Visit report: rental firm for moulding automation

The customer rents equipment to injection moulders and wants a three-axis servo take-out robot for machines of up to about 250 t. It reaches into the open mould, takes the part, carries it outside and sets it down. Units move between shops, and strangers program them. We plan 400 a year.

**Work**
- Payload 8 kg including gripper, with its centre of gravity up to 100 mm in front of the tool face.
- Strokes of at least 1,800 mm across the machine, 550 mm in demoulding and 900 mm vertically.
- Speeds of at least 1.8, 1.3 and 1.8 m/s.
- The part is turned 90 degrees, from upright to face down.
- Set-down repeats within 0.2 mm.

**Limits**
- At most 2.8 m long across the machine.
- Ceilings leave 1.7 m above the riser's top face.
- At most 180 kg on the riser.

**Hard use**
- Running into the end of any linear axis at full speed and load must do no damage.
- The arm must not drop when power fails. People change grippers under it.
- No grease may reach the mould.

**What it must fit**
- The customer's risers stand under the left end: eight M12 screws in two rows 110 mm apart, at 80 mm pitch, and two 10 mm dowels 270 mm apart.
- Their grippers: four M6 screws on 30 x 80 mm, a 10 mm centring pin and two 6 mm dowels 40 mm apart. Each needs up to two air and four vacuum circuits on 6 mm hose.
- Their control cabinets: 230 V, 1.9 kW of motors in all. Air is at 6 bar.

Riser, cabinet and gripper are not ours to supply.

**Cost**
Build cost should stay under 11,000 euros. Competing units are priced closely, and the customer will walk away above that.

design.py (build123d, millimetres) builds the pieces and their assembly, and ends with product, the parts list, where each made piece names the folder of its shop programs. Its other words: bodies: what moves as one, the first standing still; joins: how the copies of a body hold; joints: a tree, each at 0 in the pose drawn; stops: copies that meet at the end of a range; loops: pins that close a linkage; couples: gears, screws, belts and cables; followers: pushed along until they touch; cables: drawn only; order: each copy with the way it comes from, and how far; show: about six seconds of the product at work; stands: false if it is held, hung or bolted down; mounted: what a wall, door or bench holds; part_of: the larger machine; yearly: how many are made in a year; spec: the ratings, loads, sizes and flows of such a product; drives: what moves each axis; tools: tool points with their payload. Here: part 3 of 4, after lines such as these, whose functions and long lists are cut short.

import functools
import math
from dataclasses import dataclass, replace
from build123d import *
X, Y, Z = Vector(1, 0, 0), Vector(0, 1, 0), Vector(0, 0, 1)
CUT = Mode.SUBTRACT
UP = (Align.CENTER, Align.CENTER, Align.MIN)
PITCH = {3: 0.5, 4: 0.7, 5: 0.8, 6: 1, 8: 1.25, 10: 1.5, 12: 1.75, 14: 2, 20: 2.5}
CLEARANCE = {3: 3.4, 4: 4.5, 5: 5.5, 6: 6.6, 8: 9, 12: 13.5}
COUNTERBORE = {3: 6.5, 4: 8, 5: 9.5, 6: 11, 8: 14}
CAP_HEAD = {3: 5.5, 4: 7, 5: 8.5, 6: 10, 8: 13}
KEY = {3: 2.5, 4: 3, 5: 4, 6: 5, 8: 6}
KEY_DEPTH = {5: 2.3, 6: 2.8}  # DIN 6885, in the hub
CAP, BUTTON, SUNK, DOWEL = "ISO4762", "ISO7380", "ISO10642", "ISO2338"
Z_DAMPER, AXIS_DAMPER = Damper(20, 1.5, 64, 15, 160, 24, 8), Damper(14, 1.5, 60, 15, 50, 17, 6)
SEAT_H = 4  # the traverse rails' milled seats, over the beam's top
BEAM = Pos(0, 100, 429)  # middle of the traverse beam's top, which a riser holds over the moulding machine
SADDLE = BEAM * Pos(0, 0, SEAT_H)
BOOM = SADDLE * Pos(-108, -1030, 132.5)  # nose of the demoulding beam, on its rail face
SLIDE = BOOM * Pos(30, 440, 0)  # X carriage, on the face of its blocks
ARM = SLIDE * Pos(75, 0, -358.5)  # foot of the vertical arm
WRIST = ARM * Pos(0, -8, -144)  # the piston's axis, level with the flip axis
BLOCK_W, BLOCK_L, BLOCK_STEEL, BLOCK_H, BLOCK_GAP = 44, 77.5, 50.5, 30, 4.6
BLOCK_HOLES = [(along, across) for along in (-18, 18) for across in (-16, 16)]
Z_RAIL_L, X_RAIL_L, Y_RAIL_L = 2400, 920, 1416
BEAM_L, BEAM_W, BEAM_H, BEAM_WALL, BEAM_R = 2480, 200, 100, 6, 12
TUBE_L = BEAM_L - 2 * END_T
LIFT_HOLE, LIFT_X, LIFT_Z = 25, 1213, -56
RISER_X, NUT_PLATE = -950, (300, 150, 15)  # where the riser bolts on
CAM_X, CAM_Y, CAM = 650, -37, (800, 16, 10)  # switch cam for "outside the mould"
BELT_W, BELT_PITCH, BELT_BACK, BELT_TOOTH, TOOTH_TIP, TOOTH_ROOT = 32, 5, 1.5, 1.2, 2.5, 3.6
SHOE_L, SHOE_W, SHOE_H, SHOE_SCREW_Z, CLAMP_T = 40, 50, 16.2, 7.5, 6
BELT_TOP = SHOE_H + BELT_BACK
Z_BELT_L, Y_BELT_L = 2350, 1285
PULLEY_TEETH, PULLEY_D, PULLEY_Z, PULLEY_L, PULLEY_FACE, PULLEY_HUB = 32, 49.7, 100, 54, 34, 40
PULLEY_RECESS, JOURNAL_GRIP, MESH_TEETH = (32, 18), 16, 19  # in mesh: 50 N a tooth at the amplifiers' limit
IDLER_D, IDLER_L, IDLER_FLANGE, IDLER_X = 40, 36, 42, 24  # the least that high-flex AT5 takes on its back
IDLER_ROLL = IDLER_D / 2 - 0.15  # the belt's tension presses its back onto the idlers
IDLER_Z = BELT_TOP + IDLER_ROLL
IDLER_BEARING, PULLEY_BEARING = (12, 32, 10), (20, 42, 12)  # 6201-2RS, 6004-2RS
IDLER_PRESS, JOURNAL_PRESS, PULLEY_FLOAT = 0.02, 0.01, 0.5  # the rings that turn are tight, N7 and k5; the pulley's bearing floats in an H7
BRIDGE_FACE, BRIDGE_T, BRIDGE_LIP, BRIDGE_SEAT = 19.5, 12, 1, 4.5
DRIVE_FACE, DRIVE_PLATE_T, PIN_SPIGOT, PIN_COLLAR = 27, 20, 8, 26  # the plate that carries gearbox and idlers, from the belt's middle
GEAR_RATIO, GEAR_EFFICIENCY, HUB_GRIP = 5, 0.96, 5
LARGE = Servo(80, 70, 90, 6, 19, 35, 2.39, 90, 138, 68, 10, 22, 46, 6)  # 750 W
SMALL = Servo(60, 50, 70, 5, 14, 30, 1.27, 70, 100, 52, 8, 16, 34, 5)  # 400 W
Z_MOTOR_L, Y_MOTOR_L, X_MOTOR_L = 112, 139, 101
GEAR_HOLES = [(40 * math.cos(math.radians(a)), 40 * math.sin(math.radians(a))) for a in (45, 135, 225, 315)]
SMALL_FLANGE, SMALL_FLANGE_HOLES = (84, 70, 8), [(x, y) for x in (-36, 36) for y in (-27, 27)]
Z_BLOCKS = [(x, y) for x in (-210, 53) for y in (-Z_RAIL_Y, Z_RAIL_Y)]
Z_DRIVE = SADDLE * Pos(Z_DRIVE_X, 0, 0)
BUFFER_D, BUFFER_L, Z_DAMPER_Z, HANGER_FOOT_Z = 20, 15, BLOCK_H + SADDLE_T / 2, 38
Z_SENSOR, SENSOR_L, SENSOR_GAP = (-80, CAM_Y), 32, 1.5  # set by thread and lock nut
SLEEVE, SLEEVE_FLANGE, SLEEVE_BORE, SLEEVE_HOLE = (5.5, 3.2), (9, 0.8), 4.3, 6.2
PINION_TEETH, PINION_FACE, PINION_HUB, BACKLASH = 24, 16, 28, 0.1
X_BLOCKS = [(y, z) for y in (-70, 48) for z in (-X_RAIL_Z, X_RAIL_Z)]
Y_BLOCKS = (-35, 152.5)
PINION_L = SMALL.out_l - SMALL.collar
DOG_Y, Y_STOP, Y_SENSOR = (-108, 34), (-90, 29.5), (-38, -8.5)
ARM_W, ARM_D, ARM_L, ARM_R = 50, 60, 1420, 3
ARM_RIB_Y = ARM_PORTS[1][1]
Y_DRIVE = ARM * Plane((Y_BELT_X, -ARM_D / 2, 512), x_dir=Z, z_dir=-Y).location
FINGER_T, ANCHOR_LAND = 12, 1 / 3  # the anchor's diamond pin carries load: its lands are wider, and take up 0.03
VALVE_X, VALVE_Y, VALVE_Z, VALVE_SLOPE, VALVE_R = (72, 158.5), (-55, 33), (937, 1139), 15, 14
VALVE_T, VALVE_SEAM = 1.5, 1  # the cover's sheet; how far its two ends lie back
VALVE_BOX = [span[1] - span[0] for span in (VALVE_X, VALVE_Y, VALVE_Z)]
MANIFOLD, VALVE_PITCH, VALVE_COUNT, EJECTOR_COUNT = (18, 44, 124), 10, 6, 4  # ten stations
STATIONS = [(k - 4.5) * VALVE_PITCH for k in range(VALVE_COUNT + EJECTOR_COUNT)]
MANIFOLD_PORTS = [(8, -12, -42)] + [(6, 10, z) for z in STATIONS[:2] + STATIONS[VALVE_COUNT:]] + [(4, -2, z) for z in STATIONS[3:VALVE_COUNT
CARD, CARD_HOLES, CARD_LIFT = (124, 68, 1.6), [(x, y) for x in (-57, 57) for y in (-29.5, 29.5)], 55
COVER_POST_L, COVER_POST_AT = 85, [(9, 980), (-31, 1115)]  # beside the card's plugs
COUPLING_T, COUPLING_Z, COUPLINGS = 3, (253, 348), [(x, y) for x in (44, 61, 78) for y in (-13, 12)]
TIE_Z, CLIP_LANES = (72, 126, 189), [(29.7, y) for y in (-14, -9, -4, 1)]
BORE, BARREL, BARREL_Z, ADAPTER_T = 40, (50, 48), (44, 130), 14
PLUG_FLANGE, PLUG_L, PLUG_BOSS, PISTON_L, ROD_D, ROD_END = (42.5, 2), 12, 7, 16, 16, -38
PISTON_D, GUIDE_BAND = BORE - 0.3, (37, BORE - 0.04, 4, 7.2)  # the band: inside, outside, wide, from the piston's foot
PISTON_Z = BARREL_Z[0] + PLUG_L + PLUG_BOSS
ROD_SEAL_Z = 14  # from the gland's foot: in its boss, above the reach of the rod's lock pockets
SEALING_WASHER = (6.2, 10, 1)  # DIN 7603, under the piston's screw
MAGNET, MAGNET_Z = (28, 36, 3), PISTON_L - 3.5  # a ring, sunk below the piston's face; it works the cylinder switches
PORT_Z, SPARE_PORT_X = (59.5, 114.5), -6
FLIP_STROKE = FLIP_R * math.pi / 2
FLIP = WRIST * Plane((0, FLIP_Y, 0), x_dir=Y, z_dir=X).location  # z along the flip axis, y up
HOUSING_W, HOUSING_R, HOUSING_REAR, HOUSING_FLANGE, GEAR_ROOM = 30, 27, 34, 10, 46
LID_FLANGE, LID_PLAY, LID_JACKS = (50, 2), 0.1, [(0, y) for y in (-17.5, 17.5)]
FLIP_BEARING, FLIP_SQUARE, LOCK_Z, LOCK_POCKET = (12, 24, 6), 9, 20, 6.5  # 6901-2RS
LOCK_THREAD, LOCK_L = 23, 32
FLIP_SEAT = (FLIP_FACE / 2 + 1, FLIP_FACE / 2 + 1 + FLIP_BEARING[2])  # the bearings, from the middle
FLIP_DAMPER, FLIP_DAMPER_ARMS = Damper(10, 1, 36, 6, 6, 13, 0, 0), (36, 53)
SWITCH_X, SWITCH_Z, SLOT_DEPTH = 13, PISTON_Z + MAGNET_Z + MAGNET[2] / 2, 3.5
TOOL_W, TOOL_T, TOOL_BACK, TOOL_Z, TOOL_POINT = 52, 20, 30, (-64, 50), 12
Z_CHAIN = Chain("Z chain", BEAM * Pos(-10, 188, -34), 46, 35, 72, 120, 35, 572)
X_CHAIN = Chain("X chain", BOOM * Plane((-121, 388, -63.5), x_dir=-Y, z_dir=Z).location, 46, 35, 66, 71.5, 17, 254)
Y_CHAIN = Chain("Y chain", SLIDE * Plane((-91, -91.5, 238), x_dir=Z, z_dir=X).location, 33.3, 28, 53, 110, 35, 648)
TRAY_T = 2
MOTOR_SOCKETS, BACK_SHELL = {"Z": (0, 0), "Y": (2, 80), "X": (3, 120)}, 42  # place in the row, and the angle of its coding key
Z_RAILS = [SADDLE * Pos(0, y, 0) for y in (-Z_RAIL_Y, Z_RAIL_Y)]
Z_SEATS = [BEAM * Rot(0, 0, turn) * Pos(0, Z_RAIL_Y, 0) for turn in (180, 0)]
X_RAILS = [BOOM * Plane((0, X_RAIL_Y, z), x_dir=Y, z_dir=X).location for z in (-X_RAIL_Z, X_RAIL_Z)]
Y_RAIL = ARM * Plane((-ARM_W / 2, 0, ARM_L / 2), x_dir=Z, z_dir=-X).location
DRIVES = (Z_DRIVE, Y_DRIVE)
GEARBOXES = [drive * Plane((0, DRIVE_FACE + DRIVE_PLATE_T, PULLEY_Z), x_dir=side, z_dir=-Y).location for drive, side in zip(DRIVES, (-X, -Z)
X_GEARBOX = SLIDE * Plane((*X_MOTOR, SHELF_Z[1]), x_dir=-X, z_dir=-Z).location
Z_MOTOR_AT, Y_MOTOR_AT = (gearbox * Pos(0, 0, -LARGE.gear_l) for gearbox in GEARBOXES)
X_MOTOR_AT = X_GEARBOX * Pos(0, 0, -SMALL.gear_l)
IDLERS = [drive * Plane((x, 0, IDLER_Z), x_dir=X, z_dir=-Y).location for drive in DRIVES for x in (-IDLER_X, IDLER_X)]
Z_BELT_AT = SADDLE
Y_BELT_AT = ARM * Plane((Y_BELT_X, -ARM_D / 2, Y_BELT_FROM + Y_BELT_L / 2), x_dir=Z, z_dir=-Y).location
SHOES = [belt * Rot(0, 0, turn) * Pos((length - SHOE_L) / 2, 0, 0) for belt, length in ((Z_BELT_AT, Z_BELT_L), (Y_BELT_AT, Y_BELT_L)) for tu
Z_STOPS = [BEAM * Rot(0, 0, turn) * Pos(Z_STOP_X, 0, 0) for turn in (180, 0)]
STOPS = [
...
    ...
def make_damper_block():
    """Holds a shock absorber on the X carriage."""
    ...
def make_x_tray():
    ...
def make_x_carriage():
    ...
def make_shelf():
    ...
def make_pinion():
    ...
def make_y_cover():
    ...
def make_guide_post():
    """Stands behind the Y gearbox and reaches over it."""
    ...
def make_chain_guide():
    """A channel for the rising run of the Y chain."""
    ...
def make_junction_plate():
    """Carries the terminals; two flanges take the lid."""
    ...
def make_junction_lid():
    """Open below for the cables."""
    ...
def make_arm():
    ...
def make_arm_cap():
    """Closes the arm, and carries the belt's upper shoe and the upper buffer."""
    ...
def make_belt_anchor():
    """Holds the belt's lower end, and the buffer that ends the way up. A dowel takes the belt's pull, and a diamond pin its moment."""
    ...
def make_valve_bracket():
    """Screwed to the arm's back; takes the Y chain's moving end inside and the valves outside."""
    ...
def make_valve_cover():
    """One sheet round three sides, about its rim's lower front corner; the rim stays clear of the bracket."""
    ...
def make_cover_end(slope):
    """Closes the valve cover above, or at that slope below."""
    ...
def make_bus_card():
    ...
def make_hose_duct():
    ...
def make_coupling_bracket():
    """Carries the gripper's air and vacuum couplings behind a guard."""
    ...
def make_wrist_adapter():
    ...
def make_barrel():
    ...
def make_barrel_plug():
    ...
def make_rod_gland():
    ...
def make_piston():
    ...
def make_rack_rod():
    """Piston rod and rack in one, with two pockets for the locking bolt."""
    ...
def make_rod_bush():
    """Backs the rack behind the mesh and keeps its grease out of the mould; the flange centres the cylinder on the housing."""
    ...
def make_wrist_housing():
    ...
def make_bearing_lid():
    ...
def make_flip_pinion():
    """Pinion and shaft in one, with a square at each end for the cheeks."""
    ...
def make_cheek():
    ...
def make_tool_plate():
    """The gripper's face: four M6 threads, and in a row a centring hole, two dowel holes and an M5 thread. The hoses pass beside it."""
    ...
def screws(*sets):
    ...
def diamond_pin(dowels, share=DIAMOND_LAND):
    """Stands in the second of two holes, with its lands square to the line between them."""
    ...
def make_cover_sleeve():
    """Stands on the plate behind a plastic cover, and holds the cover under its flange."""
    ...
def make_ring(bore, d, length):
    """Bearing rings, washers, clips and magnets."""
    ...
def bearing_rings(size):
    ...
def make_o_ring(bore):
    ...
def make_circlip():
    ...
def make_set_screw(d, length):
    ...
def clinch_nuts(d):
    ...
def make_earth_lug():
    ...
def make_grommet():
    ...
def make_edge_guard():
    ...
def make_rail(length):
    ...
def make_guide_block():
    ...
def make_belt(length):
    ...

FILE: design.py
def make_bight():
    inner, outer, roll, rise = PULLEY_D / 2, PULLEY_D / 2 + BELT_BACK, IDLER_D / 2, PULLEY_Z - IDLER_Z
    lean = math.acos((outer + roll) / math.hypot(IDLER_X, rise)) - math.atan2(rise, IDLER_X)
    out = Vector(math.cos(lean), math.sin(lean))
    pulley, idler = Vector(0, PULLEY_Z), Vector(IDLER_X, IDLER_Z)
    toe = math.acos((IDLER_ROLL - 0.1) / (roll + BELT_BACK))
    at = lambda r, angle: idler - Vector(math.sin(angle), math.cos(angle)) * r
    with BuildPart() as part:
        with BuildSketch(Plane.XZ):
            with BuildLine():
                ThreePointArc(pulley + Vector(0, outer), pulley + Vector(outer / math.sqrt(2), outer / math.sqrt(2)), pulley + out * outer)
                Line(pulley + out * outer, idler - out * roll)
                ThreePointArc(idler - out * roll, at(roll, 1), at(roll, 0.25))
                Line(at(roll, 0.25), at(roll + BELT_BACK, toe))
                ThreePointArc(at(roll + BELT_BACK, toe), at(roll + BELT_BACK, 1), idler - out * (roll + BELT_BACK))
                Line(idler - out * (roll + BELT_BACK), pulley + out * inner)
                ThreePointArc(pulley + out * inner, pulley + Vector(inner / math.sqrt(2), inner / math.sqrt(2)), pulley + Vector(0, inner))
                Line(pulley + Vector(0, inner), pulley + Vector(0, outer))
            make_face()
            mirror(about=Plane.YZ)
            with Locations(pulley), PolarLocations(inner - BELT_TOOTH + 0.1, MESH_TEETH, 90 - (MESH_TEETH - 1) * 180 / PULLEY_TEETH, MESH_TEETH * 360 / PULLEY_TEETH):
                Polygon((0, TOOTH_TIP / 2), (0, -TOOTH_TIP / 2), (BELT_TOOTH, -TOOTH_ROOT / 2), (BELT_TOOTH, TOOTH_ROOT / 2), align=None)
        extrude(amount=BELT_W / 2, both=True)
    return part.part


def motor_outline(size):
    """Square, with a channel at each corner for the screws."""
    half, relief = size.flange / 2, size.corners[-1][0] - CAP_HEAD[size.screw] / 2 - 1
    corner = [(half, relief, 1), (relief, relief, 4), (relief, half, 1)]
    return [(x * math.cos(a) - y * math.sin(a), x * math.sin(a) + y * math.cos(a), r) for a in (k * math.pi / 2 for k in range(4)) for x, y, r in corner]


def plug_point(size, length):
    """Where the hybrid cable leaves the motor's angled plug, toward the flange."""
    return size.flange / 2 + 14, 0, size.cap + 62 - length


def make_motor_case(size, length):
    """Flange on z = 0, shaft toward +z."""
    x, _, mouth = plug_point(size, length)
    with BuildPart() as part:
        prism(frame_of(about(size.flange), about(size.flange), 5), Z, (-size.flange_t, 0))
        prism(motor_outline(size), Z, (size.cap - length, -size.flange_t))
        Cylinder(size.pilot / 2 - 0.02, 3, align=UP)
        block((size.flange / 2, x + 11), about(24), (size.cap + 4 - length, size.cap + 28 - length))
        rounds(22, 34, [(x, 0, mouth)], -Z)
        rounds(CLEARANCE[size.screw], size.flange_t, size.corners, -Z, CUT)
        turned([(0, 3), (size.shaft + 0.1, 3), (size.shaft + 0.1, -14), (size.flange / 2 + 1, -14), (size.flange / 2 + 1, size.cap + 6 - length), (0, size.cap + 6 - length)], CUT)
    return part.part


def make_motor_cap(size):
    """The encoder's cover."""
    with BuildPart() as part:
        prism(motor_outline(size), Z, (5 - size.cap, 0))
        prism(frame_of(about(size.flange * 0.66), about(size.flange * 0.66), 12), Z, (-size.cap, 5 - size.cap))
    return part.part


def make_motor_shaft(size, length):
    end = size.shaft_l
    with BuildPart() as part:
        turned([(0, end), (size.shaft - 1, end), (size.shaft, end - 0.5), (size.shaft, -14.1), (size.flange / 2, -14.1), (size.flange / 2, size.cap + 6.1 - length), (0, size.cap + 6.1 - length)])
    return part.part

def make_gearbox_case(size):
    """Output face on z = 0, output shaft toward +z."""
    back, d, neck = -size.gear_l, size.gear_d, size.out_d + 8.1
    grooves = [(d - deep, z + v) for z in (-24, back + size.adapter + 24) for deep, v in ((0, 0.5), (1, 0.5), (1, -0.5), (0, -0.5))]
    pilot = [(0, 5), (size.gear_pilot - 1, 5), (size.gear_pilot - 0.04, 4.5), (size.gear_pilot - 0.04, 0)]
    hub_room = [(size.shaft + 25, back + 44), (size.shaft + 25, back + 4), (size.pilot, back + 4), (size.pilot, back), (0, back)]
    with BuildPart() as part:
        turned([*pilot, (d, 0), *grooves, (d, back + size.adapter + 5), (size.flange - 2, back + size.adapter), (0, back + size.adapter)])
        prism(frame_of(about(size.flange), about(size.flange), 5), Z, (back, back + size.adapter))
        if size is SMALL:
            prism(frame_of(about(SMALL_FLANGE[0]), about(SMALL_FLANGE[1]), 4), Z, (-SMALL_FLANGE[2], 0))
            rounds(CLEARANCE[5], SMALL_FLANGE[2], SMALL_FLANGE_HOLES, -Z, CUT)
        else:
            rounds(6, 14, GEAR_HOLES, -Z, CUT)
        rounds(size.screw, 13, [(x, y, back) for x, y in size.corners], Z, CUT)
        turned([(0, 5), (neck, 5), (neck, -26), (d - 24, -26), (d - 24, back + 44), *hub_room], CUT)
        rounds(10, size.flange, [size.hub_screw], size.hub_way, CUT)  # for the key
    return part.part


def make_gearbox_input(size):
    """The clamp hub and the sun wheel."""
    bore, hub, collar, floor = size.shaft, size.shaft + 24.9, size.shaft + 28, size.shaft_l + 1
    with BuildPart() as part:
        turned([(d, z - size.gear_l) for d, z in ((bore, 6), (hub, 6), (hub, 44.1), (collar, 44.1), (collar, 47), (0, 47), (0, floor), (bore, floor))])
        with Locations(Plane(size.hub_screw, x_dir=Z, z_dir=size.hub_way).location):
            Box(26, 28, 1.5, mode=CUT)
        rounds(5, 30, [size.hub_screw], -size.hub_way, CUT)
        rounds(CLEARANCE[5], 30, [size.hub_screw], size.hub_way, CUT)
        rounds(COUNTERBORE[5], 30, [size.hub_screw + size.hub_way * HUB_GRIP], size.hub_way, CUT)
    return part.part


def make_gearbox_output(size):
    """The planet carrier and its shaft, with the key that comes with it."""
    back, d, end = 47.1 - size.gear_l, size.out_d - 0.02, size.out_l - 0.5
    with BuildPart() as part:
        turned([(0, back), (size.gear_d - 25, back), (size.gear_d - 25, -26.1), (size.out_d + 8, -26.1), (size.out_d + 8, size.collar), (d, size.collar), (d, end - 0.5), (d - 1, end), (0, end)])
        key(size.key - 0.02, (size.collar + 3, end - 3), (0, size.out_d / 2 + KEY_DEPTH[size.key] - 0.3))
        if size is LARGE:
            rounds(8, 19, [(0, 0, end)], -Z, CUT)
    return part.part


@functools.cache
def make_link(pitch, height, width, swing, foot=0.0):
    """A chain link: pins at the origin, eyes one pitch on, bending toward +z. With foot: an end link."""
    r, pin, plate, bar = height / 2, 0.6 * height, 3, about(0.36 * pitch, pitch / 2)
    with BuildPart() as part:
        for hub, away, way, side in ((0, pitch, -1, width / 2 - plate), (pitch, 0, 1, width / 2 - 2 * plate)):
            relief = [(away + way * r * math.tan(math.radians(turn)), z) for turn, z in ((8, -r), (swing + 6, r))]
            with BuildSketch(Plane.XZ.offset(side), Plane.XZ.offset(-side - plate)):
                Polygon((hub, -r), relief[0], (away, 0), relief[1], (hub, r), align=None)
                with Locations((hub, 0)):
                    Circle(r)
                with Locations((away, 0)):
                    Circle(r + 0.3, mode=CUT)
            extrude(amount=plate)
        for way in (-1, 1):  # play between the plates of neighbouring links
            rounds(2 * r + 0.2, 0.1, [(pitch, way * (width / 2 - plate), 0)], Y * -way, CUT)
            rounds(pin, 2 * plate - 0.2, [(0, way * width / 2, 0)], Y * -way)
        rounds(pin + 0.2, width, [(pitch, -width / 2, 0)], Y, CUT)
        across = about(width - 2 * plate - 1)
        if foot:
            block(about(12, pitch / 2), across, (-r - foot, 5 - r - foot))
            rounds(CLEARANCE[4], 5, [(pitch / 2, y, -r - foot) for y in (-width / 4, width / 4)], Z, CUT)
        else:
            for z in ((-r, 3 - r), (r - 3, r)):
                block(bar, about(width - 4 * plate), z)
    return part.part


def chain_links(chain):
    return [place * make_link(chain.pitch, chain.height, chain.width, chain.swing) for place in chain.places[1:-1]]


def chain_ends(chain):
    return [chain.places[end] * make_link(chain.pitch, chain.height, chain.width, chain.swing, chain.foot) for end in (0, -1)]


def make_buffer():
    with BuildPart() as part:
        turned([(0, -10), (6, -10), (6, 0), (BUFFER_D, 0), (BUFFER_D, BUFFER_L - 2), (BUFFER_D - 4, BUFFER_L), (0, BUFFER_L)])
    return part.part


def make_damper(size):
    """With its rod out; the face of its seat is z = 0."""
    rod, button, neck = round(0.3 * size.d), size.d / 2 + 2, size.out + size.stroke
    with BuildPart() as part:
        turned([(0, size.out - size.body), (size.d, size.out - size.body), (size.d, size.out), (rod, size.out), (rod, neck), (button, neck), (button, size.reach), (0, size.reach)])
    return part.part


def make_flip_damper():
    """Its front, the stop, is z = 0."""
    d, body, top = FLIP_DAMPER.d, FLIP_DAMPER.body, FLIP_DAMPER.stroke - 14
    with BuildPart() as part:
        turned([(0, -body), (d, -body), (d, 0), (4.1, 0), (4.1, top), (7.1, top), (7.1, -20), (0, -20)])
    return part.part


def make_flip_plunger():
    with BuildPart() as part:
        turned([(0, -20), (7, -20), (7, -14), (4, -14), (4, -0.5), (3, 0), (0, 0)])
    return part.part


def make_port_plug():
    with BuildPart() as part:
        turned([(0, -3.5), (5, -3.5), (5, 0), (14, 0), (14, 2), (12, 3), (0, 3)])
        hexagon(KEY[5], (0.5, 3), CUT)
    return part.part


def make_hole_plug(d, wall=None):
    """With wall: it snaps behind a wall so thick. Else it is pressed in."""
    shank = [(d - 0.1, 0), (d - 0.1, -wall - 0.1), (d + 0.8, -wall - 0.4), (d - 1.5, -wall - 3.5)] if wall else [(d + 0.1, 0), (d + 0.1, -4), (d - 1, -5)]
    with BuildPart() as part:
        turned([(0, 1.5), (1.1 * d, 1.5), (1.2 * d, 0), *shank, (d - 3, shank[-1][1]), (d - 3, 0), (0, 0)])
    return part.part


def make_sensor():
    """Inductive, M8 x 1; its face on z = 0."""
    with BuildPart() as part:
        turned([(0, 0), (8, 0), (8, SENSOR_L - 2), (6, SENSOR_L - 2), (6, SENSOR_L), (0, SENSOR_L)])
    return part.part


def make_socket(thread, flats, coding=0):
    """A panel socket: collar on z = 0, a coding key in its mouth, and behind the panel a sealed back shell that clamps the cable."""
    shell, mouth = thread - 1.5, thread - 4
    with BuildPart() as part:
        turned([(0, -BACK_SHELL), (shell - 3, -BACK_SHELL), (shell, 4 - BACK_SHELL), (shell, -12), (thread, -12), (thread, 0), (thread + 2, 0), (thread + 2, 22), (mouth, 22), (mouth, 5), (0, 5)])
        hexagon(flats, (0, 4))
        with Locations(Rot(0, 0, coding) * Pos(mouth / 2, 0, 13)):
            Box(3, 2, 16)
    return part.part


def make_bulkhead(thread, flats, outside, inside):
    """A union for a hose of half its thread: collar on z = 0, thread through the panel toward -z."""
    with BuildPart() as part:
        turned([(0, -inside), (thread, -inside), (thread, 0), (thread - 1, 0), (thread - 1, outside), (0, outside)])
        hexagon(flats, (0, 4))
        rounds(thread / 2, outside - 5, [(0, 0, 5)], Z, CUT)
        turned([(0, 5), (thread / 3, 5), (thread / 3, 2), (thread / 2, 2), (thread / 2, -inside), (0, -inside)], CUT)
    return part.part


@functools.cache
def make_panel_nut(thread, flats, span=(-4, 0)):
    with BuildPart() as part:
        hexagon(flats, span)
        Cylinder(thread / 2, 20, mode=CUT)
    return part.part


def make_post(d, flats, length, stud):
    with BuildPart() as part:
        hexagon(flats, (0, length))
        rounds(d, stud, [(0, 0, 0)], -Z)
        rounds(d, 10, [(0, 0, length)], -Z, CUT)
    return part.part


def make_manifold():
    with BuildPart() as part:
        block((0, MANIFOLD[0] - 1), about(MANIFOLD[1]), about(MANIFOLD[2]))
        for d, y, z in MANIFOLD_PORTS:  # push-in ports, through the bracket
            rounds(d + 3, 6, [(0, y, z)], -X)
            rounds(d, 14, [(-6, y, z)], X, CUT)
        rounds(9, 7, [(0, 10, STATIONS[2])], -X)  # the spare valve's plugged port
        clearance(MANIFOLD_BOLTS, MANIFOLD_AT)
    return part.part


def make_valve(height):
    """One 10 mm slice of the valve terminal, with its solenoid."""
    with BuildPart() as part:
        block((0, height), (-22, 8), about(VALVE_PITCH - 0.4))
        block((0, height - 5), (8, 22), about(VALVE_PITCH - 1))
        rounds(4, 1.5, [(height, -8, 0)], X)  # manual override
    return part.part


def make_terminal_block():
    with BuildPart() as part:
        block(about(96), about(24), (0, 5))
        for k in range(10):
            block(about(7, (k - 4.5) * 7.5), about(24), (5, 22))
        clearance(TERMINAL_BOLTS, TERMINAL_AT)
    return part.part


def make_gripper_socket():
    with BuildPart() as part:
        prism(frame_of(about(38), about(18), 4), Z, (0, 3))
        prism(frame_of(about(22), about(18), 4), Z, (3, 20), voids=[frame_of(about(17), about(13), 2)])
        clearance(GRIPPER_SOCKET_BOLTS, GRIPPER_SOCKET_AT)
    return part.part


def make_hose_clip():
    """Holds four thin lines beside its screw."""
    with BuildPart() as part:
        block((0, 2), (-26.5, 5), about(8))
        block((2, 8), (-26.5, -4.5), about(4))
        rounds(4.2, 8, [(x - ARM_W / 2, y - ARM_RIB_Y, -4) for x, y in CLIP_LANES], Z, CUT)
        rounds(CLEARANCE[4], 2, [(0, 0, 0)], X, CUT)
    return part.part


def make_throttle():
    """Banjo exhaust throttle, M5; the hose leaves along +x."""
    with BuildPart() as part:
        turned([(0, -3.5), (5, -3.5), (5, 0), (9, 0), (9, 14), (4, 14), (4, 22), (0, 22)])
        rounds(8, 16, [(0, 0, 8)], X)
        rounds(2, 12.5, [(0, 0, -3.5)], Z, CUT)
        rounds(4, 16, [(0, 0, 8)], X, CUT)
    return part.part


def make_cylinder_switch():
    with BuildPart() as part:
        block(about(6.2), (1.2, SLOT_DEPTH - 0.3), about(10))
        block(about(4.2), (-0.3, 1.2), about(10))
        block(about(13), (-3, -0.3), about(10))
        rounds(3, 7, [(0, -3, 0)], Y, CUT)
    return part.part


def make_lock():
    tip = ROD_D / 2 + 0.3 - HOUSING_REAR
    with BuildPart() as part:
        turned([(0, tip), (5, tip), (5, -LOCK_THREAD), (10, -LOCK_THREAD), (10, 0), (14, 0), (14, LOCK_L - 8), (8, LOCK_L - 8), (8, LOCK_L), (0, LOCK_L)])
        hexagon(14, (0, 5))
    return part.part


# ---------------------------------------------------------------- assembly

PULLEYS = [gearbox * Pos(0, 0, LARGE.collar) for gearbox in GEARBOXES]
PINION_AT = X_GEARBOX * Rot(0, 0, 180) * Pos(0, 0, SMALL.collar)
IDLER_BEARINGS = [idler * Pos(0, 0, z) for idler in IDLERS for z in (-IDLER_L / 2, IDLER_L / 2 - IDLER_BEARING[2])]
FLIP_BEARINGS = [FLIP * Pos(0, 0, z) for z in (-FLIP_SEAT[1], FLIP_SEAT[0])]
PLUG_AT, GLAND_AT, PISTON_AT = WRIST * Pos(0, 0, BARREL_Z[1]) * Rot(180, 0, 0), WRIST * Pos(0, 0, BARREL_Z[0]), WRIST * Pos(0, 0, PISTON_Z)
SLICES = [MANIFOLD_AT * Pos(MANIFOLD[0] - 1, 0, z) for z in STATIONS]
PULLEY_BEARINGS = [drive * Plane((0, BRIDGE_LIP + PULLEY_FLOAT - BRIDGE_FACE - BRIDGE_T, PULLEY_Z), z_dir=Y).location for drive in DRIVES]
FLIP_STOPS = [place * Pos(0, 0, out) for place, out in zip(FLIP_DAMPERS, FLIP_DAMPER_OUT)]
THROTTLES = [WRIST * Plane((BARREL[0] / 2, 0, z), x_dir=way, z_dir=X).location for z, way in zip(PORT_Z, (Y, Z))]
SWITCHES = [WRIST * Pos(SWITCH_X, -BARREL[1] / 2, SWITCH_Z + lift) for lift in (0, FLIP_STROKE)]
LOCK_AT = WRIST * Plane((0, HOUSING_REAR, LOCK_Z), x_dir=X, z_dir=Y).location
Z_SENSOR_FACE, Y_SENSOR_FACE = CAM[2] - SEAT_H + SENSOR_GAP, (SLIDE.inverse() * SHOES[2]).position.X - SHOE_W / 2 - SENSOR_GAP  # they see the cam and the lower belt shoe
SENSORS = [SADDLE * Pos(*Z_SENSOR, Z_SENSOR_FACE), SLIDE * Plane((Y_SENSOR_FACE, *Y_SENSOR), x_dir=Y, z_dir=-X).location]
SENSOR_NUTS = [SADDLE * Pos(*Z_SENSOR, BLOCK_H), SLIDE * Plane((0, *Y_SENSOR), x_dir=Y, z_dir=X).location]
EARTH_AT = BEAM * Plane(EARTH_BOLT.spots[0], x_dir=X, z_dir=Y).location
TRAY_EARTH_AT = TRAY_EARTH_BOLT.seats(lift=TRAY_T)[0]
EARTH_LUGS = [EARTH_AT * Rot(0, 0, 180), Pos(TRAY_EARTH_AT.position) * Rot(0, 0, 180)]

if __name__ == "__main__":
    beam_end, hole_plug, guide_block, buffer = make_beam_end(), make_hole_plug(LIFT_HOLE, BEAM_WALL), make_guide_block(), make_buffer()
    z_rail, x_rail, z_stop, stop_block, shoe, clamp = make_rail(Z_RAIL_L), make_rail(X_RAIL_L), make_z_stop(), make_stop_block(), make_belt_shoe(), make_belt_clamp()
    pulley, journal, idler, idler_pin, bight, cheek = make_pulley(), make_pulley_journal(), make_idler(), make_idler_pin(), make_bight(), make_cheek()
    gearbox_case, gearbox_input, gearbox_output, motor_cap = make_gearbox_case(LARGE), make_gearbox_input(LARGE), make_gearbox_output(LARGE), make_motor_cap(LARGE)
    rail_seat, bridge, damper_block, union, earth_lug = make_rail_seat(), make_drive_bridge(), make_damper_block(), make_bulkhead(12, 14, 17, 20), make_earth_lug()
    z_damper, axis_damper, flip_damper, plunger, jack_screw = make_damper(Z_DAMPER), make_damper(AXIS_DAMPER), make_flip_damper(), make_flip_plunger(), make_set_screw(4, 6)
    socket = lambda axis: SOCKETS[MOTOR_SOCKETS[axis][0]] * make_socket(20, 24, MOTOR_SOCKETS[axis][1])
    damper_nut = lambda size: make_panel_nut(size.d, size.flats, (0, 4))
    card_post, cover_post, cover_sleeve = make_post(3, 5.5, CARD_LIFT, CARD_POSTS.length), make_post(4, 7, COVER_POST_L, COVER_POSTS.length), make_cover_sleeve()
    valve, ejector, sensor, hose_clip, throttle, switch = make_valve(26), make_valve(32), make_sensor(), make_hose_clip(), make_throttle(), make_cylinder_switch()
    assembly = Compound(children=[
        BEAM * make_z_beam(),  # Z beam-1
        *[BEAM * Plane((side * TUBE_L / 2, 0, -BEAM_H / 2), x_dir=Y, z_dir=X * side).location * beam_end for side in (-1, 1)],  # Beam end
        BEAM * Pos(RISER_X, 0, BEAM_WALL - BEAM_H) * make_nut_plate(),  # Nut plate-1
        *screws(NUT_PLATE_BOLTS),  # Nut plate screw
        *[BEAM * Plane((x, side * BEAM_W / 2, LIFT_Z), z_dir=Y * side).location * hole_plug for side in (-1, 1) for x in (-LIFT_X, LIFT_X)],  # Hole plug
        *[place * rail_seat for place in Z_SEATS],  # Rail seat
        *[place * z_rail for place in Z_RAILS],  # Z rail
        *screws(Z_RAIL_BOLTS),  # Z rail screw
        BEAM * Pos(CAM_X, CAM_Y, 0) * make_switch_cam(),  # Switch cam-1
        *screws(CAM_BOLTS),  # Cam screw
        *[place * z_stop for place in Z_STOPS],  # Z stop
        *screws(Z_STOP_BOLTS),  # Z stop screw
        BEAM * make_z_tray(),  # Z tray-1
        *screws(Z_TRAY_BOLTS),  # Z tray screw
        socket("Z"),  # Z socket-1
        socket("Y"),  # Y socket-1
        socket("X"),  # X socket-1
        SOCKETS[1] * make_socket(16, 19),  # Bus socket-1
        SOCKETS[4] * make_bulkhead(16, 19, 22, 12),  # Air inlet-1
        *[SOCKETS[k] * Pos(0, 0, -TRAY_T) * make_panel_nut(20, 24) for k, _ in MOTOR_SOCKETS.values()],  # Socket nut
        *[SOCKETS[k] * Pos(0, 0, -TRAY_T) * make_panel_nut(16, 19) for k in (4, 1)],  # Inlet nut
        *[place * make_ring(6.4, 11, 1.5) for place in EARTH_LUGS],  # Serrated washer
        *[place * Pos(0, 0, 1.5) * earth_lug for place in EARTH_LUGS],  # Earth lug
        *screws(EARTH_BOLT, TRAY_EARTH_BOLT),  # Earth screw
        TRAY_EARTH_BOLT.seats()[0] * Rot(180, 0, 0) * make_panel_nut(6, 10, (0, 5.2)),  # Earth nut-1
        *clinch_nuts(4),  # Clinch nut
        *clinch_nuts(3),  # Small clinch nut
        Z_BELT_AT * make_belt(Z_BELT_L),  # Z belt-1
        Y_BELT_AT * make_belt(Y_BELT_L),  # Y belt-1
        Z_DRIVE * bight,  # Z belt bight-1
        Y_DRIVE * bight,  # Y belt bight-1
        *[place * shoe for place in SHOES],  # Belt shoe
        *[place * Pos(0, 0, BELT_TOP) * clamp for place in SHOES],  # Belt clamp
        *screws(*CLAMP_BOLTS),  # Clamp screw
        *screws(*Z_TENSION_BOLTS),  # Z tension screw
        *screws(Y_TENSION_BOLTS),  # Y tension screw
        *screws(TOP_SHOE_BOLTS),  # Upper shoe screw
        SADDLE * make_z_carriage(),  # Z carriage-1
        *[SADDLE * Pos(x, y, 0) * guide_block for x, y in Z_BLOCKS],  # Z guide block
        *[SLIDE * Plane((-BLOCK_H, y, z), x_dir=Y, z_dir=X).location * guide_block for y, z in X_BLOCKS],  # X guide block
        *[SLIDE * Plane((DRIVE_PLATE_T + BLOCK_H, 0, z), x_dir=Z, z_dir=-X).location * guide_block for z in Y_BLOCKS],  # Y guide block
        *screws(Z_BLOCK_BOLTS),  # Z block screw
        *screws(X_BLOCK_BOLTS),  # X block screw
        *screws(Y_BLOCK_BOLTS),  # Y block screw
        *screws(Z_BLOCK_PINS, X_BLOCK_PINS, Y_BLOCK_PINS),  # Block pin
        Z_DRIVE * make_z_motor_mount(),  # Z motor mount-1
        *screws(MOUNT_BOLTS),  # Mount screw
        *[place * gearbox_case for place in GEARBOXES],  # Belt gearbox
        *[place * gearbox_input for place in GEARBOXES],  # Belt gearbox input
        *[place * gearbox_output for place in GEARBOXES],  # Belt gearbox output
        *screws(*GEARBOX_BOLTS),  # Gearbox screw
        Z_MOTOR_AT * make_motor_case(LARGE, Z_MOTOR_L),  # Z motor-1
        Z_MOTOR_AT * Pos(0, 0, LARGE.cap - Z_MOTOR_L) * motor_cap,  # Z encoder-1
        Z_MOTOR_AT * make_motor_shaft(LARGE, Z_MOTOR_L),  # Z rotor-1
        Y_MOTOR_AT * make_motor_case(LARGE, Y_MOTOR_L),  # Y motor-1
        Y_MOTOR_AT * Pos(0, 0, LARGE.cap - Y_MOTOR_L) * motor_cap,  # Y encoder-1
        Y_MOTOR_AT * make_motor_shaft(LARGE, Y_MOTOR_L),  # Y rotor-1
        *screws(*MOTOR_BOLTS),  # Motor screw
        *screws(*HUB_BOLTS),  # Hub screw
        *[place * make_hole_plug(10) for bolts, size in zip(HUB_BOLTS, (LARGE, LARGE, SMALL)) for place in bolts.seats(lift=size.flange / 2)],  # Gearbox plug
        *[place * pulley for place in PULLEYS],  # Pulley
        *[place * Pos(0, 0, LARGE.out_l) * journal for place in GEARBOXES],  # Pulley journal
        *screws(*PULLEY_BOLTS),  # Pulley screw
        *[place * idler_pin for place in IDLERS],  # Idler pin
        *screws(*PIN_BOLTS),  # Pin screw
        *[place * idler for place in IDLERS],  # Idler
        *[place * bearing_rings(IDLER_BEARING)[0] for place in IDLER_BEARINGS],  # Idler inner ring
        *[place * bearing_rings(IDLER_BEARING)[1] for place in IDLER_BEARINGS],  # Idler outer ring
        *[place * Pos(0, 0, IDLER_L / 2 + 0.05) * make_circlip() for place in IDLERS],  # Circlip
        *[drive * bridge for drive in DRIVES],  # Drive bridge
        *screws(*BRIDGE_BOLTS),  # Bridge screw
        *[place * bearing_rings(PULLEY_BEARING)[0] for place in PULLEY_BEARINGS],  # Pulley inner ring
        *[place * bearing_rings(PULLEY_BEARING)[1] for place in PULLEY_BEARINGS],  # Pulley outer ring
        *[place * buffer for bolts in (*X_BUFFERS, *Y_BUFFERS) for place in bolts.seats()],  # Buffer
        *[place * z_damper for place in Z_DAMPERS],  # Z shock absorber
        *[place * damper_nut(Z_DAMPER) for place in Z_DAMPERS],  # Z absorber nut
        *[place * axis_damper for place in AXIS_DAMPERS],  # Shock absorber
        *[place * damper_nut(AXIS_DAMPER) for place in AXIS_DAMPERS],  # Absorber nut
        *[place * damper_block for place in DOGS],  # Damper block
        *screws(*DOG_BOLTS),  # Damper block screw
        *[place * sensor for place in SENSORS],  # Proximity switch
        *[place * make_panel_nut(8, 13) for place in SENSOR_NUTS],  # Switch nut
        SADDLE * make_chain_hanger(),  # Chain hanger-1
        *screws(HANGER_BOLTS),  # Hanger screw
        SADDLE * make_hood(),  # Hood-1
        *screws(*HOOD_BOLTS),  # Hood screw
        BOOM * make_x_beam(),  # X beam-1
        *screws(BOOM_BOLTS),  # X beam screw
        *screws(BOOM_DOWELS.first),  # X beam dowel
        diamond_pin(BOOM_DOWELS),  # X beam diamond pin-1
        BOOM * make_nose_cap(),  # Nose cap-1
        *screws(NOSE_BOLTS),  # Nose screw
        *[place * x_rail for place in X_RAILS],  # X rail
        *screws(X_RAIL_BOLTS),  # X rail screw
        BOOM * make_rack(),  # Rack-1
        *screws(RACK_BOLTS),  # Rack screw
        *[place * stop_block for place in STOPS],  # Stop block
        *screws(*STOP_BOLTS),  # Stop screw
        BOOM * make_x_tray(),  # X tray-1
        *screws(X_TRAY_BOLTS),  # X tray screw
        SLIDE * make_x_carriage(),  # X carriage-1
        SLIDE * make_shelf(),  # Shelf-1
        *screws(SHELF_BOLTS),  # Shelf screw
        *screws(SHELF_DOWELS.first),  # Shelf dowel
        diamond_pin(SHELF_DOWELS),  # Shelf diamond pin-1
        X_GEARBOX * make_gearbox_case(SMALL),  # X gearbox-1
        X_GEARBOX * make_gearbox_input(SMALL),  # X gearbox input-1
        X_GEARBOX * Rot(0, 0, 180) * make_gearbox_output(SMALL),  # X gearbox output-1
        *screws(X_GEARBOX_BOLTS),  # X gearbox screw
        X_MOTOR_AT * make_motor_case(SMALL, X_MOTOR_L),  # X motor-1
        X_MOTOR_AT * Pos(0, 0, SMALL.cap - X_MOTOR_L) * make_motor_cap(SMALL),  # X encoder-1
        X_MOTOR_AT * make_motor_shaft(SMALL, X_MOTOR_L),  # X rotor-1
        *screws(X_MOTOR_BOLTS),  # X motor screw
        PINION_AT * make_pinion(),  # Pinion-1
        PINION_AT * Plane((0, SMALL.out_d / 2 + 5.99, (PINION_L - PINION_FACE) / 2), z_dir=Y).location * make_set_screw(5, 6),  # Set screw-1
        SLIDE * make_y_cover(),  # Y drive cover-1
        *screws(*Y_COVER_BOLTS),  # Y cover screw
        *[place * cover_sleeve for bolts in (*HOOD_BOLTS, *Y_COVER_BOLTS) for place in bolts.seats()],  # Cover sleeve
        SLIDE * make_guide_post(),  # Guide post-1
        *screws(POST_BOLTS),  # Post screw
        SLIDE * make_chain_guide(),  # Chain guide-1
        *screws(GUIDE_BOLTS),  # Guide screw
        SLIDE * make_junction_plate(),  # Junction plate-1
        *screws(JUNCTION_BOLTS),  # Junction screw
        JUNCTION_GROMMET_AT * make_grommet(),  # Grommet-1
        TERMINAL_AT * make_terminal_block(),  # Terminal block-1
        *screws(TERMINAL_BOLTS),  # Terminal screw
        SLIDE * make_junction_lid(),  # Junction lid-1
        *screws(*JUNCTION_LID_BOLTS),  # Lid screw
        ARM * make_arm(),  # Arm-1
        Y_RAIL * make_rail(Y_RAIL_L),  # Y rail-1
        *screws(Y_RAIL_BOLTS),  # Y rail screw

        ARM * make_arm_cap(),  # Arm cap-1
        *screws(ARM_CAP_BOLTS),  # Arm cap screw
        ARM * make_belt_anchor(),  # Belt anchor-1
        *screws(ANCHOR_BOLTS),  # Anchor screw
        *screws(ANCHOR_DOWELS.first),  # Anchor dowel
        diamond_pin(ANCHOR_DOWELS, ANCHOR_LAND),  # Anchor diamond pin-1
        ARM * make_valve_bracket(),  # Valve bracket-1
        *screws(VALVE_BRACKET_BOLTS),  # Valve bracket screw
        VALVE_GROMMET_AT * make_edge_guard(),  # Edge guard-1
        MANIFOLD_AT * make_manifold(),  # Manifold-1
        *[place * valve for place in SLICES[:VALVE_COUNT]],  # Valve
        *[place * ejector for place in SLICES[VALVE_COUNT:]],  # Ejector
        *screws(MANIFOLD_BOLTS),  # Manifold screw
        *[place * card_post for place in CARD_POSTS.seats()],  # Card post
        CARD_AT * make_bus_card(),  # Bus card-1
        *screws(CARD_BOLTS),  # Card screw
        *[place * cover_post for place in COVER_POSTS.seats()],  # Cover post
        VALVE_COVER_AT * make_valve_cover(),  # Valve cover-1
        VALVE_COVER_AT * Pos(0, 0, VALVE_BOX[2] - VALVE_SEAM - VALVE_T) * make_cover_end(0),  # Valve cover top-1
        VALVE_COVER_AT * Pos(0, 0, VALVE_SEAM) * Rot(0, -VALVE_SLOPE, 0) * make_cover_end(VALVE_SLOPE),  # Valve cover floor-1
        *screws(VALVE_COVER_BOLTS),  # Valve cover screw
        ARM * make_hose_duct(),  # Hose duct-1
        *screws(DUCT_BOLTS),  # Duct screw
        GRIPPER_SOCKET_AT * make_gripper_socket(),  # Gripper socket-1
        *screws(GRIPPER_SOCKET_BOLTS),  # Gripper socket screw
        ARM * make_coupling_bracket(),  # Coupling bracket-1
        *screws(COUPLING_BOLTS),  # Coupling bracket screw
        *[place * union for place in UNIONS],  # Hose coupling
        *[place * Pos(0, 0, -COUPLING_T) * make_panel_nut(12, 14) for place in UNIONS],  # Coupling nut
        *[ARM * Pos(spot) * hose_clip for spot in HOSE_CLIP_BOLTS.spots],  # Hose clip
        *screws(HOSE_CLIP_BOLTS),  # Clip screw
        WRIST * Pos(0, 0, BARREL_Z[1]) * make_wrist_adapter(),  # Wrist adapter-1
        WRIST * make_barrel(),  # Barrel-1
        PLUG_AT * make_barrel_plug(),  # Barrel plug-1
        GLAND_AT * make_rod_gland(),  # Rod gland-1
        *[place * make_o_ring(36.5) for place in (PLUG_AT * Pos(0, 0, 7), GLAND_AT * Pos(0, 0, 7), PISTON_AT * Pos(0, 0, 4.5))],  # Bore seal
        GLAND_AT * Pos(0, 0, ROD_SEAL_Z) * make_o_ring(ROD_D - 0.5),  # Rod seal-1
        PISTON_AT * make_piston(),  # Piston-1
        PISTON_AT * Pos(0, 0, GUIDE_BAND[3]) * make_ring(*GUIDE_BAND[:3]),  # Guide band-1
        PISTON_AT * Pos(0, 0, MAGNET_Z) * make_ring(*MAGNET),  # Magnet-1
        WRIST * make_rack_rod(),  # Rack rod-1
        PISTON_BOLT.seats(lift=PISTON_BOLT.grip - SEALING_WASHER[2])[0] * make_ring(*SEALING_WASHER),  # Sealing washer-1
        *screws(PISTON_BOLT),  # Piston screw
        WRIST * make_wrist_housing(),  # Wrist housing-1
        *screws(TIE_BOLTS),  # Tie screw
        WRIST * make_rod_bush(),  # Rod bush-1
        *screws(*BARREL_BOLTS),  # Barrel screw
        *screws(*[dowels.first for dowels in BARREL_DOWELS]),  # Barrel dowel
        diamond_pin(BARREL_DOWELS[1]),  # Barrel diamond pin-1
        *screws(WRIST_DOWELS.first),  # Wrist dowel
        diamond_pin(WRIST_DOWELS),  # Wrist diamond pin-1
        WRIST * Plane((SPARE_PORT_X, -BARREL[1] / 2, PORT_Z[0]), z_dir=-Y).location * make_port_plug(),  # Port plug-1
        *[place * flip_damper for place in FLIP_STOPS],  # Flip damper
        *[place * Pos(0, 0, out) * plunger for place, out in zip(FLIP_STOPS, (0, FLIP_DAMPER.stroke))],  # Flip damper plunger
        *[place * damper_nut(FLIP_DAMPER) for place in FLIP_DAMPERS],  # Flip damper nut
        *[place * throttle for place in THROTTLES],  # Throttle
        *[place * switch for place in SWITCHES],  # Cylinder switch
        *[place * Plane((0, SLOT_DEPTH - 6, 0), z_dir=-Y).location * make_set_screw(3, 6) for place in SWITCHES],  # Switch screw
        LOCK_AT * make_lock(),  # Wrist lock-1
        FLIP * make_bearing_lid(),  # Bearing lid-1
        *[FLIP * Pos(x, y, HOUSING_W / 2) * jack_screw for x, y in LID_JACKS],  # Lid set screw
        *[place * bearing_rings(FLIP_BEARING)[0] for place in FLIP_BEARINGS],  # Flip inner ring
        *[place * bearing_rings(FLIP_BEARING)[1] for place in FLIP_BEARINGS],  # Flip outer ring
        FLIP * make_flip_pinion(),  # Flip pinion-1
        *[FLIP * Rot(turn, 0, 0) * cheek for turn in (180, 0)],  # Cheek
        *[FLIP * Rot(turn, 0, 0) * Pos(0, 0, TOOL_W / 2) * make_ring(5.3, 15, 1.2) for turn in (180, 0)],  # Cheek washer
        *screws(*CHEEK_BOLTS),  # Cheek screw
        FLIP * make_tool_plate(),  # Tool plate-1
        *screws(TOOL_BOLTS),  # Tool plate screw
        *chain_ends(Z_CHAIN),  # Z chain end
        *chain_links(Z_CHAIN),  # Z chain link
        *chain_ends(X_CHAIN),  # X chain end
        *chain_links(X_CHAIN),  # X chain link
        *chain_ends(Y_CHAIN),  # Y chain end
        *chain_links(Y_CHAIN),  # Y chain link
        *screws(*Z_FOOT_BOLTS, X_FOOT_BOLTS[0], Y_FOOT_BOLTS[1]),  # Chain screw
        *screws(X_FOOT_BOLTS[1], Y_FOOT_BOLTS[0]),  # Long chain screw
    ])

# ---------------------------------------------------------------- product

SCREWS = {
    "Nut plate screw": [NUT_PLATE_BOLTS],
    "Z rail screw": [Z_RAIL_BOLTS],
    "Cam screw": [CAM_BOLTS],
    "Z stop screw": [Z_STOP_BOLTS],
    "Z tray screw": [Z_TRAY_BOLTS],
    "Clamp screw": CLAMP_BOLTS,
    "Z tension screw": Z_TENSION_BOLTS,
    "Y tension screw": [Y_TENSION_BOLTS],
    "Upper shoe screw": [TOP_SHOE_BOLTS],
    "Z block screw": [Z_BLOCK_BOLTS],
    "X block screw": [X_BLOCK_BOLTS],
    "Y block screw": [Y_BLOCK_BOLTS],
    "Mount screw": [MOUNT_BOLTS],
    "Gearbox screw": GEARBOX_BOLTS,
    "Motor screw": MOTOR_BOLTS,
    "Hub screw": HUB_BOLTS,
    "Pulley screw": PULLEY_BOLTS,
    "Pin screw": PIN_BOLTS,
    "Hanger screw": [HANGER_BOLTS],
    "Hood screw": HOOD_BOLTS,
    "X beam screw": [BOOM_BOLTS],
    "X beam dowel": [BOOM_DOWELS.first],
    "Nose screw": [NOSE_BOLTS],
    "X rail screw": [X_RAIL_BOLTS],
    "Rack screw": [RACK_BOLTS],
    "Stop screw": STOP_BOLTS,
    "X tray screw": [X_TRAY_BOLTS],
    "Shelf screw": [SHELF_BOLTS],
    "Shelf dowel": [SHELF_DOWELS.first],
    "X gearbox screw": [X_GEARBOX_BOLTS],
    "X motor screw": [X_MOTOR_BOLTS],
    "Y cover screw": Y_COVER_BOLTS,
    "Guide screw": [GUIDE_BOLTS],
    "Junction screw": [JUNCTION_BOLTS],
    "Terminal screw": [TERMINAL_BOLTS],
    "Lid screw": JUNCTION_LID_BOLTS,
    "Y rail screw": [Y_RAIL_BOLTS],
    "Arm cap screw": [ARM_CAP_BOLTS],
    "Anchor screw": [ANCHOR_BOLTS],
    "Valve bracket screw": [VALVE_BRACKET_BOLTS],
    "Manifold screw": [MANIFOLD_BOLTS],
    "Card screw": [CARD_BOLTS],
    "Valve cover screw": [VALVE_COVER_BOLTS],
    "Duct screw": [DUCT_BOLTS],
    "Gripper socket screw": [GRIPPER_SOCKET_BOLTS],
    "Coupling bracket screw": [COUPLING_BOLTS],
    "Clip screw": [HOSE_CLIP_BOLTS],
    "Piston screw": [PISTON_BOLT],
    "Tie screw": [TIE_BOLTS],
    "Cheek screw": CHEEK_BOLTS,
    "Tool plate screw": [TOOL_BOLTS],
    "Chain screw": [*Z_FOOT_BOLTS, X_FOOT_BOLTS[0], Y_FOOT_BOLTS[1]],
    "Long chain screw": [X_FOOT_BOLTS[1], Y_FOOT_BOLTS[0]],
    "Earth screw": [EARTH_BOLT, TRAY_EARTH_BOLT],
    "Block pin": [Z_BLOCK_PINS, X_BLOCK_PINS, Y_BLOCK_PINS],
    "Bridge screw": BRIDGE_BOLTS,
    "Damper block screw": DOG_BOLTS,
    "Anchor dowel": [ANCHOR_DOWELS.first],
    "Barrel screw": BARREL_BOLTS,
    "Barrel dowel": [dowels.first for dowels in BARREL_DOWELS],
    "Wrist dowel": [WRIST_DOWELS.first],
    "Post screw": [POST_BOLTS],
}
DIAMOND_PINS = {
    "X beam diamond pin": BOOM_DOWELS,
    "Shelf diamond pin": SHELF_DOWELS,
    "Anchor diamond pin": ANCHOR_DOWELS,
    "Barrel diamond pin": BARREL_DOWELS[1],
    "Wrist diamond pin": WRIST_DOWELS,
}
CHAINS = [(Z_CHAIN, "Z", "beam", "Z carriage"), (X_CHAIN, "X", "Z carriage", "X carriage"), (Y_CHAIN, "Y", "X carriage", "arm")]


def copies(name, first=None, last=None):
    """The copies first to last of a piece; all of them, if it is a screw."""
    if first is None:
        first, last = 1, sum(len(bolts.spots) for bolts in SCREWS[name]) if name in SCREWS else 1
    return [f"{name}-{k}" for k in range(first, (last or first) + 1)]


def each(*names):
    return [copy for name in names for copy in copies(name)]


def point(place, *offset):
    return [round(v, 3) for v in (place * Pos(*offset) if offset else place).position]


def vector(way):
    return [round(v, 4) + 0.0 for v in way]


def bought(what, finish, material, grams=None, threads=()):
    return {"bought": what, "finish": finish, "material": material, **({"grams": grams} if grams else {}), **({"threads": list(threads)} if threads else {})}


def thread(male, d, start, end, pitch=None):
    return {"male": male, "d": d, "pitch": pitch or PITCH[d], "from": list(start), "to": list(end)}


ALUMINIUM, EXTRUDED, STEEL, SHEET, GEAR_STEEL = "aluminium 6061-T6", "aluminium 6063-T6", "mild steel S235", "steel DC01", "steel C45"
LIGHT, WHITE, DARK, BLACK, BRIGHT = "#dedbe0 paint", "#f1eef5 plastic", "#2b2c31 paint", "#1e1f23 plastic", "aluminium"
ANODISED, HARD_ANODISED = "#2b2c31 anodised aluminium", "#46434a anodised aluminium"
MADE = {
    "Z beam": (STEEL, LIGHT),
    "Beam end": (STEEL, LIGHT),
    "Rail seat": (STEEL, LIGHT),
    "Nut plate": (STEEL, "zinc steel"),
    "Switch cam": (STEEL, "zinc steel"),
    "Z stop": (ALUMINIUM, DARK),
    "Belt shoe": (ALUMINIUM, ANODISED),
    "Belt clamp": (STEEL, "blackened steel"),
    "Z tray": (SHEET, DARK),
    "Z carriage": (ALUMINIUM, DARK),
    "Z motor mount": (ALUMINIUM, DARK),
    "Chain hanger": (STEEL, DARK),
    "Hood": ("ABS", WHITE),
    "Pulley": (ALUMINIUM, BRIGHT),
    "Drive bridge": (ALUMINIUM, ANODISED),
    "Pulley journal": ("free-cutting steel 11SMnPb30", "blackened steel"),
    "Idler": (ALUMINIUM, BRIGHT),
    "Idler pin": ("alloy steel 42CrMo4", "blackened steel"),
    "X beam": (EXTRUDED, LIGHT),
    "Nose cap": ("acetal (POM)", BLACK),
    "Rack": (GEAR_STEEL, "blackened steel"),
    "Stop block": (ALUMINIUM, ANODISED),
    "Damper block": (ALUMINIUM, ANODISED),
    "X tray": (SHEET, DARK),
    "X carriage": (ALUMINIUM, DARK),
    "Shelf": (ALUMINIUM, DARK),
    "Pinion": (GEAR_STEEL, "blackened steel"),
    "Y drive cover": ("ABS", WHITE),
    "Guide post": (ALUMINIUM, ANODISED),
    "Chain guide": (SHEET, DARK),
    "Junction plate": (STEEL, DARK),
    "Junction lid": (SHEET, LIGHT),
    "Arm": (EXTRUDED, BRIGHT),
    "Arm cap": (STEEL, DARK),
    "Belt anchor": ("aluminium 7075-T6", ANODISED),
    "Valve bracket": (SHEET, DARK),
    **dict.fromkeys(("Valve cover", "Valve cover top", "Valve cover floor"), ("aluminium 5052-H32", "#f1eef5 paint")),
    "Bus card": ("FR4", "green plastic"),
    "Hose duct": (EXTRUDED, DARK),
    "Coupling bracket": (STEEL, DARK),
    "Wrist adapter": (ALUMINIUM, HARD_ANODISED),
    "Barrel": (EXTRUDED, HARD_ANODISED),
    "Barrel plug": (ALUMINIUM, BRIGHT),
    "Rod gland": ("phosphor bronze", "bronze"),
    "Piston": (ALUMINIUM, BRIGHT),
    "Rod bush": ("phosphor bronze", "bronze"),
    "Rack rod": ("alloy steel 42CrMo4", "steel"),
    "Wrist housing": (ALUMINIUM, BRIGHT),
    "Bearing lid": (ALUMINIUM, BRIGHT),
    "Flip pinion": ("alloy steel 42CrMo4", "steel"),
    "Cheek": (ALUMINIUM, BRIGHT),
    "Tool plate": (ALUMINIUM, "#a9a7a1 anodised aluminium"),
}
BLOCK_THREADS = [thread(False, 5, (x, y, BLOCK_H), (x, y, BLOCK_H - 7)) for x, y in BLOCK_HOLES]
GUIDES = {axis: f"linear ball guide size 20, rail {length} with two blocks" for axis, length in (("Z", Z_RAIL_L), ("X", X_RAIL_L), ("Y", Y_RAIL_L))}
VALVE_TERMINAL = "valve terminal 24 V 1 W a coil: ten stations with six 5/2 valves and four vacuum ejectors with sensors"
MOTORS = {
    "Z": ("servo motor 750 W 230 V 2.39 Nm, flange 80, absolute encoder", 1750, 550),
    "X": ("servo motor 400 W 230 V 1.27 Nm, flange 60, absolute encoder", 900, 280),
    "Y": ("servo motor 750 W 230 V 2.39 Nm, flange 80, absolute encoder, 24 V brake 3.2 Nm", 2300, 650),
}


def fastener(name, bolts):
    """Screws come with a polyamide locking patch, which doesn't attack the ABS covers; the earth screws stay bare, on serrated washers."""
    if bolts.kind == DOWEL:
        return {"bought": f"{DOWEL} {bolts.d}x{bolts.length}"}
    return {"bought": f"{bolts.kind} M{bolts.d}x{bolts.length}" + " with thread lock patch DIN 267-28" * (name != "Earth screw")}


def spacer(studs, length):
    ends = [thread(True, studs.d, (0, 0, 0), (0, 0, -studs.length)), thread(False, studs.d, (0, 0, length), (0, 0, length - 10))]
    return bought(f"hexagon spacer M{studs.d} x {length}", "zinc steel", "free-cutting steel 11SMnPb30", None, ends)


def damper_pieces(name, nut, size, grams):
    what = f"hydraulic shock absorber M{size.d} x {size.pitch}, stroke {size.stroke}, {size.joules} J"
    return {
        name: bought(what, "blackened steel", GEAR_STEEL, grams, [thread(True, size.d, (0, 0, size.out), (0, 0, size.out - size.body), size.pitch)]),
        nut: bought(f"lock nut M{size.d} x {size.pitch}", "blackened steel", STEEL, None, [thread(False, size.d, (0, 0, 0), (0, 0, 4), size.pitch)]),
    }


def socket_piece(what, d, pitch, grams):
    return bought(f"{what}, IP67, with back shell and cable clamp, M{d} x {pitch}", "steel", "brass C360", grams, [thread(True, d, (0, 0, 0), (0, 0, -12), pitch)])


def gearbox_pieces(name, size, grams):
    what = f"planetary gearbox size {size.gear_d}, {GEAR_RATIO}:1"
    face = [thread(False, 6, (x, y, 0), (x, y, -14)) for x, y in GEAR_HOLES] * (size is LARGE)
    rear = [thread(False, size.screw, (x, y, -size.gear_l), (x, y, 13 - size.gear_l)) for x, y in size.corners]
    end = [thread(False, 8, (0, 0, size.out_l - 0.5), (0, 0, size.out_l - 19.5))] * (size is LARGE)
    hub = [thread(False, 5, size.hub_screw - size.hub_way * 0.75, size.hub_screw - size.hub_way * 14)]
    return {
        name: bought(what, "#e6e6e4 paint", GEAR_STEEL, grams[0], face + rear),
        f"{name} input": bought(what, "steel", GEAR_STEEL, grams[1], hub),
        f"{name} output": bought(what, "steel", GEAR_STEEL, grams[2], end),
    }


pieces = {
    **{name: {"folder": name.lower().replace(" ", "_"), "material": material, "finish": finish} for name, (material, finish) in MADE.items()},
    **{name: fastener(name, sets[0]) for name, sets in SCREWS.items()},
    "Nose screw": {**fastener("Nose screw", NOSE_BOLTS), "finish": "blackened steel"},
    **{name: bought(f"diamond locating pin with collar {pin.d} x {pin.length}, hardened and ground, head {pin.grip} long", "steel", "bearing steel 100Cr6") for name, pin in DIAMOND_PINS.items()},
    "Cover sleeve": bought("flanged spacer sleeve for M4, {} x {}, flange {} x {}".format(*SLEEVE, *SLEEVE_FLANGE), "blackened steel", "free-cutting steel 11SMnPb30"),
    "Set screw": {"bought": "ISO4026 M5x6"},
    "Clinch nut": {"bought": "CLINCH M4"},
    "Small clinch nut": {"bought": "CLINCH M3"},
    "Switch nut": bought("lock nut M8 x 1", "steel", "brass C360", None, [thread(False, 8, (0, 0, 0), (0, 0, -4), 1)]),
    "Sealing washer": bought("sealing washer DIN 7603 A 6 x 10 x 1", "copper", "copper"),
    "Serrated washer": bought("serrated lock washer DIN 6798 A M6", "zinc steel", "spring steel"),
    "Earth lug": bought("ring terminal M6 for 4 mm2, protective earth", "steel", "copper"),
    "Grommet": {**bought("grommet for a 25 mm hole in a 4 mm panel", "black rubber", "rubber EPDM"), "flexible": True},
    "Edge guard": {**bought("edge protector strip for 2.5 mm sheet", "black rubber", "rubber EPDM"), "flexible": True},
    "Magnet": bought("ring magnet {1} x {0} x {2}, plastic-bonded, for a cylinder's switches".format(*MAGNET), BLACK, "PA6", 5),
    "Guide band": {**bought(f"slit PTFE guide band 4 x 1.5 for a {BORE} mm bore", "#7a5c3e plastic", "PTFE"), "flexible": True},
    "Earth nut": {"bought": "ISO4032 M6"},
    "Lid set screw": {"bought": "ISO4026 M4x6"},
    "Port plug": bought("blanking screw M5 with sealing ring", "blackened steel", "brass C360", 4, [thread(True, 5, (0, 0, 0), (0, 0, -3.5))]),
    **damper_pieces("Z shock absorber", "Z absorber nut", Z_DAMPER, 140),
    **damper_pieces("Shock absorber", "Absorber nut", AXIS_DAMPER, 60),
    **(flip_dampers := damper_pieces("Flip damper", "Flip damper nut", FLIP_DAMPER, 16)),
    "Flip damper plunger": bought(flip_dampers["Flip damper"]["bought"], "steel", GEAR_STEEL, 3),
    "Bore seal": {"bought": "ORING 36.5x2", "material": "rubber NBR"},
    "Rod seal": {"bought": "ORING 15.5x2", "material": "rubber NBR"},
    **{f"{place} {ring} ring": {"bought": f"BEARING {number}"} for place, number in (("Idler", 6201), ("Pulley", 6004), ("Flip", 6901)) for ring in ("inner", "outer")},
    "Circlip": {**bought("circlip DIN 471 12 x 1", "blackened steel", "spring steel"), "flexible": True},
    "Cheek washer": bought("washer ISO 7093 M5", "zinc steel", STEEL),
    **{f"{axis} rail": bought(what, "steel", "bearing steel 100Cr6") for axis, what in GUIDES.items()},
    **{f"{axis} guide block": bought(what, "#77777c paint", "bearing steel 100Cr6", 300, BLOCK_THREADS) for axis, what in GUIDES.items()},
    **{f"{axis} motor": bought(what, "#d2d2d8 paint", "aluminium A380", case) for axis, (what, case, _) in MOTORS.items()},
    **{f"{axis} encoder": bought(what, BLACK, "PA6-GF30", 90) for axis, (what, _, _) in MOTORS.items()},
    **{f"{axis} rotor": bought(what, "steel", GEAR_STEEL, rotor) for axis, (what, _, rotor) in MOTORS.items()},
    **gearbox_pieces("Belt gearbox", LARGE, (1900, 200, 900)), **gearbox_pieces("X gearbox", SMALL, (900, 100, 400)),
    **{f"{axis} belt{part}": bought(f"open timing belt 32 AT5 with high-flex steel cords, {axis} axis", "#25262b rubber", "TPU") for axis in "ZY" for part in ("", " bight")},
    **{
        f"{chain.name} {part}": bought(f"energy chain {chain.width} x {chain.height}, pitch {chain.pitch}, {axis} axis, {part}", "#2c2d33 plastic", "PA6-GF30")
        for chain, axis, _, _ in CHAINS
        for part in ("link", "end")
    },
    "Buffer": bought("rubber buffer 20 x 15 with M6 stud", "black rubber", "rubber NR", 12, [thread(True, 6, (0, 0, 0), (0, 0, -10))]),
    "Hole plug": bought("blanking plug for a 25 mm hole", BLACK, "LDPE"),
    "Gearbox plug": bought("blanking plug for a 10 mm hole", "#9b9ba3 plastic", "LDPE"),
    "Proximity switch": bought("inductive proximity switch M8 x 1, 3 mm on any metal, 24 V PNP", "steel", "stainless steel 304", 15, [thread(True, 8, (0, 0, 0), (0, 0, SENSOR_L - 2), 1)]),
    **{f"{axis} socket": socket_piece(f"M23 hybrid motor socket, 630 V 20 A, coded {angle} degrees", 20, 1.5, 85) for axis, (_, angle) in MOTOR_SOCKETS.items()},
    "Bus socket": socket_piece("M17 signal socket, 12 poles, 60 V 4 A", 16, 1, 45),
    "Air inlet": bought("bulkhead push-in union for 8 mm hose, M16 x 1", "steel", "brass C360", 35, [thread(True, 16, (0, 0, 0), (0, 0, -12), 1)]),
    "Inlet nut": bought("lock nut M16 x 1", "steel", "brass C360", None, [thread(False, 16, (0, 0, 0), (0, 0, -4), 1)]),
    "Socket nut": bought("lock nut M20 x 1.5", "steel", "brass C360", None, [thread(False, 20, (0, 0, 0), (0, 0, -4), 1.5)]),
    "Hose coupling": bought("bulkhead push-in union for 6 mm hose, M12 x 1", "steel", "brass C360", 18, [thread(True, 12, (0, 0, 0), (0, 0, -20), 1)]),
    "Coupling nut": bought("lock nut M12 x 1", "steel", "brass C360", None, [thread(False, 12, (0, 0, 0), (0, 0, -4), 1)]),
    "Card post": spacer(CARD_POSTS, CARD_LIFT),
    "Cover post": spacer(COVER_POSTS, COVER_POST_L),
    "Manifold": bought(VALVE_TERMINAL, BRIGHT, ALUMINIUM, 230),
    "Valve": bought(VALVE_TERMINAL, "#c9cbd0 plastic", "PA6-GF30", 30),
    "Ejector": bought(VALVE_TERMINAL, "#3f6fb0 plastic", "PA6-GF30", 35),
    "Terminal block": bought("terminal block, 10 poles, 24 V 10 A", "grey plastic", "PA6 V0", 60),
    "Gripper socket": bought("gripper socket, 8 poles, keyed, 24 V 2 A", BLACK, "PA6-GF30", 20),
    "Hose clip": bought("screw-on hose clip for four 4 mm lines", BLACK, "PA6"),
    "Throttle": bought("banjo exhaust throttle M5 for 4 mm hose", "steel", "brass C360", 9, [thread(True, 5, (0, 0, 0), (0, 0, -3.5))]),
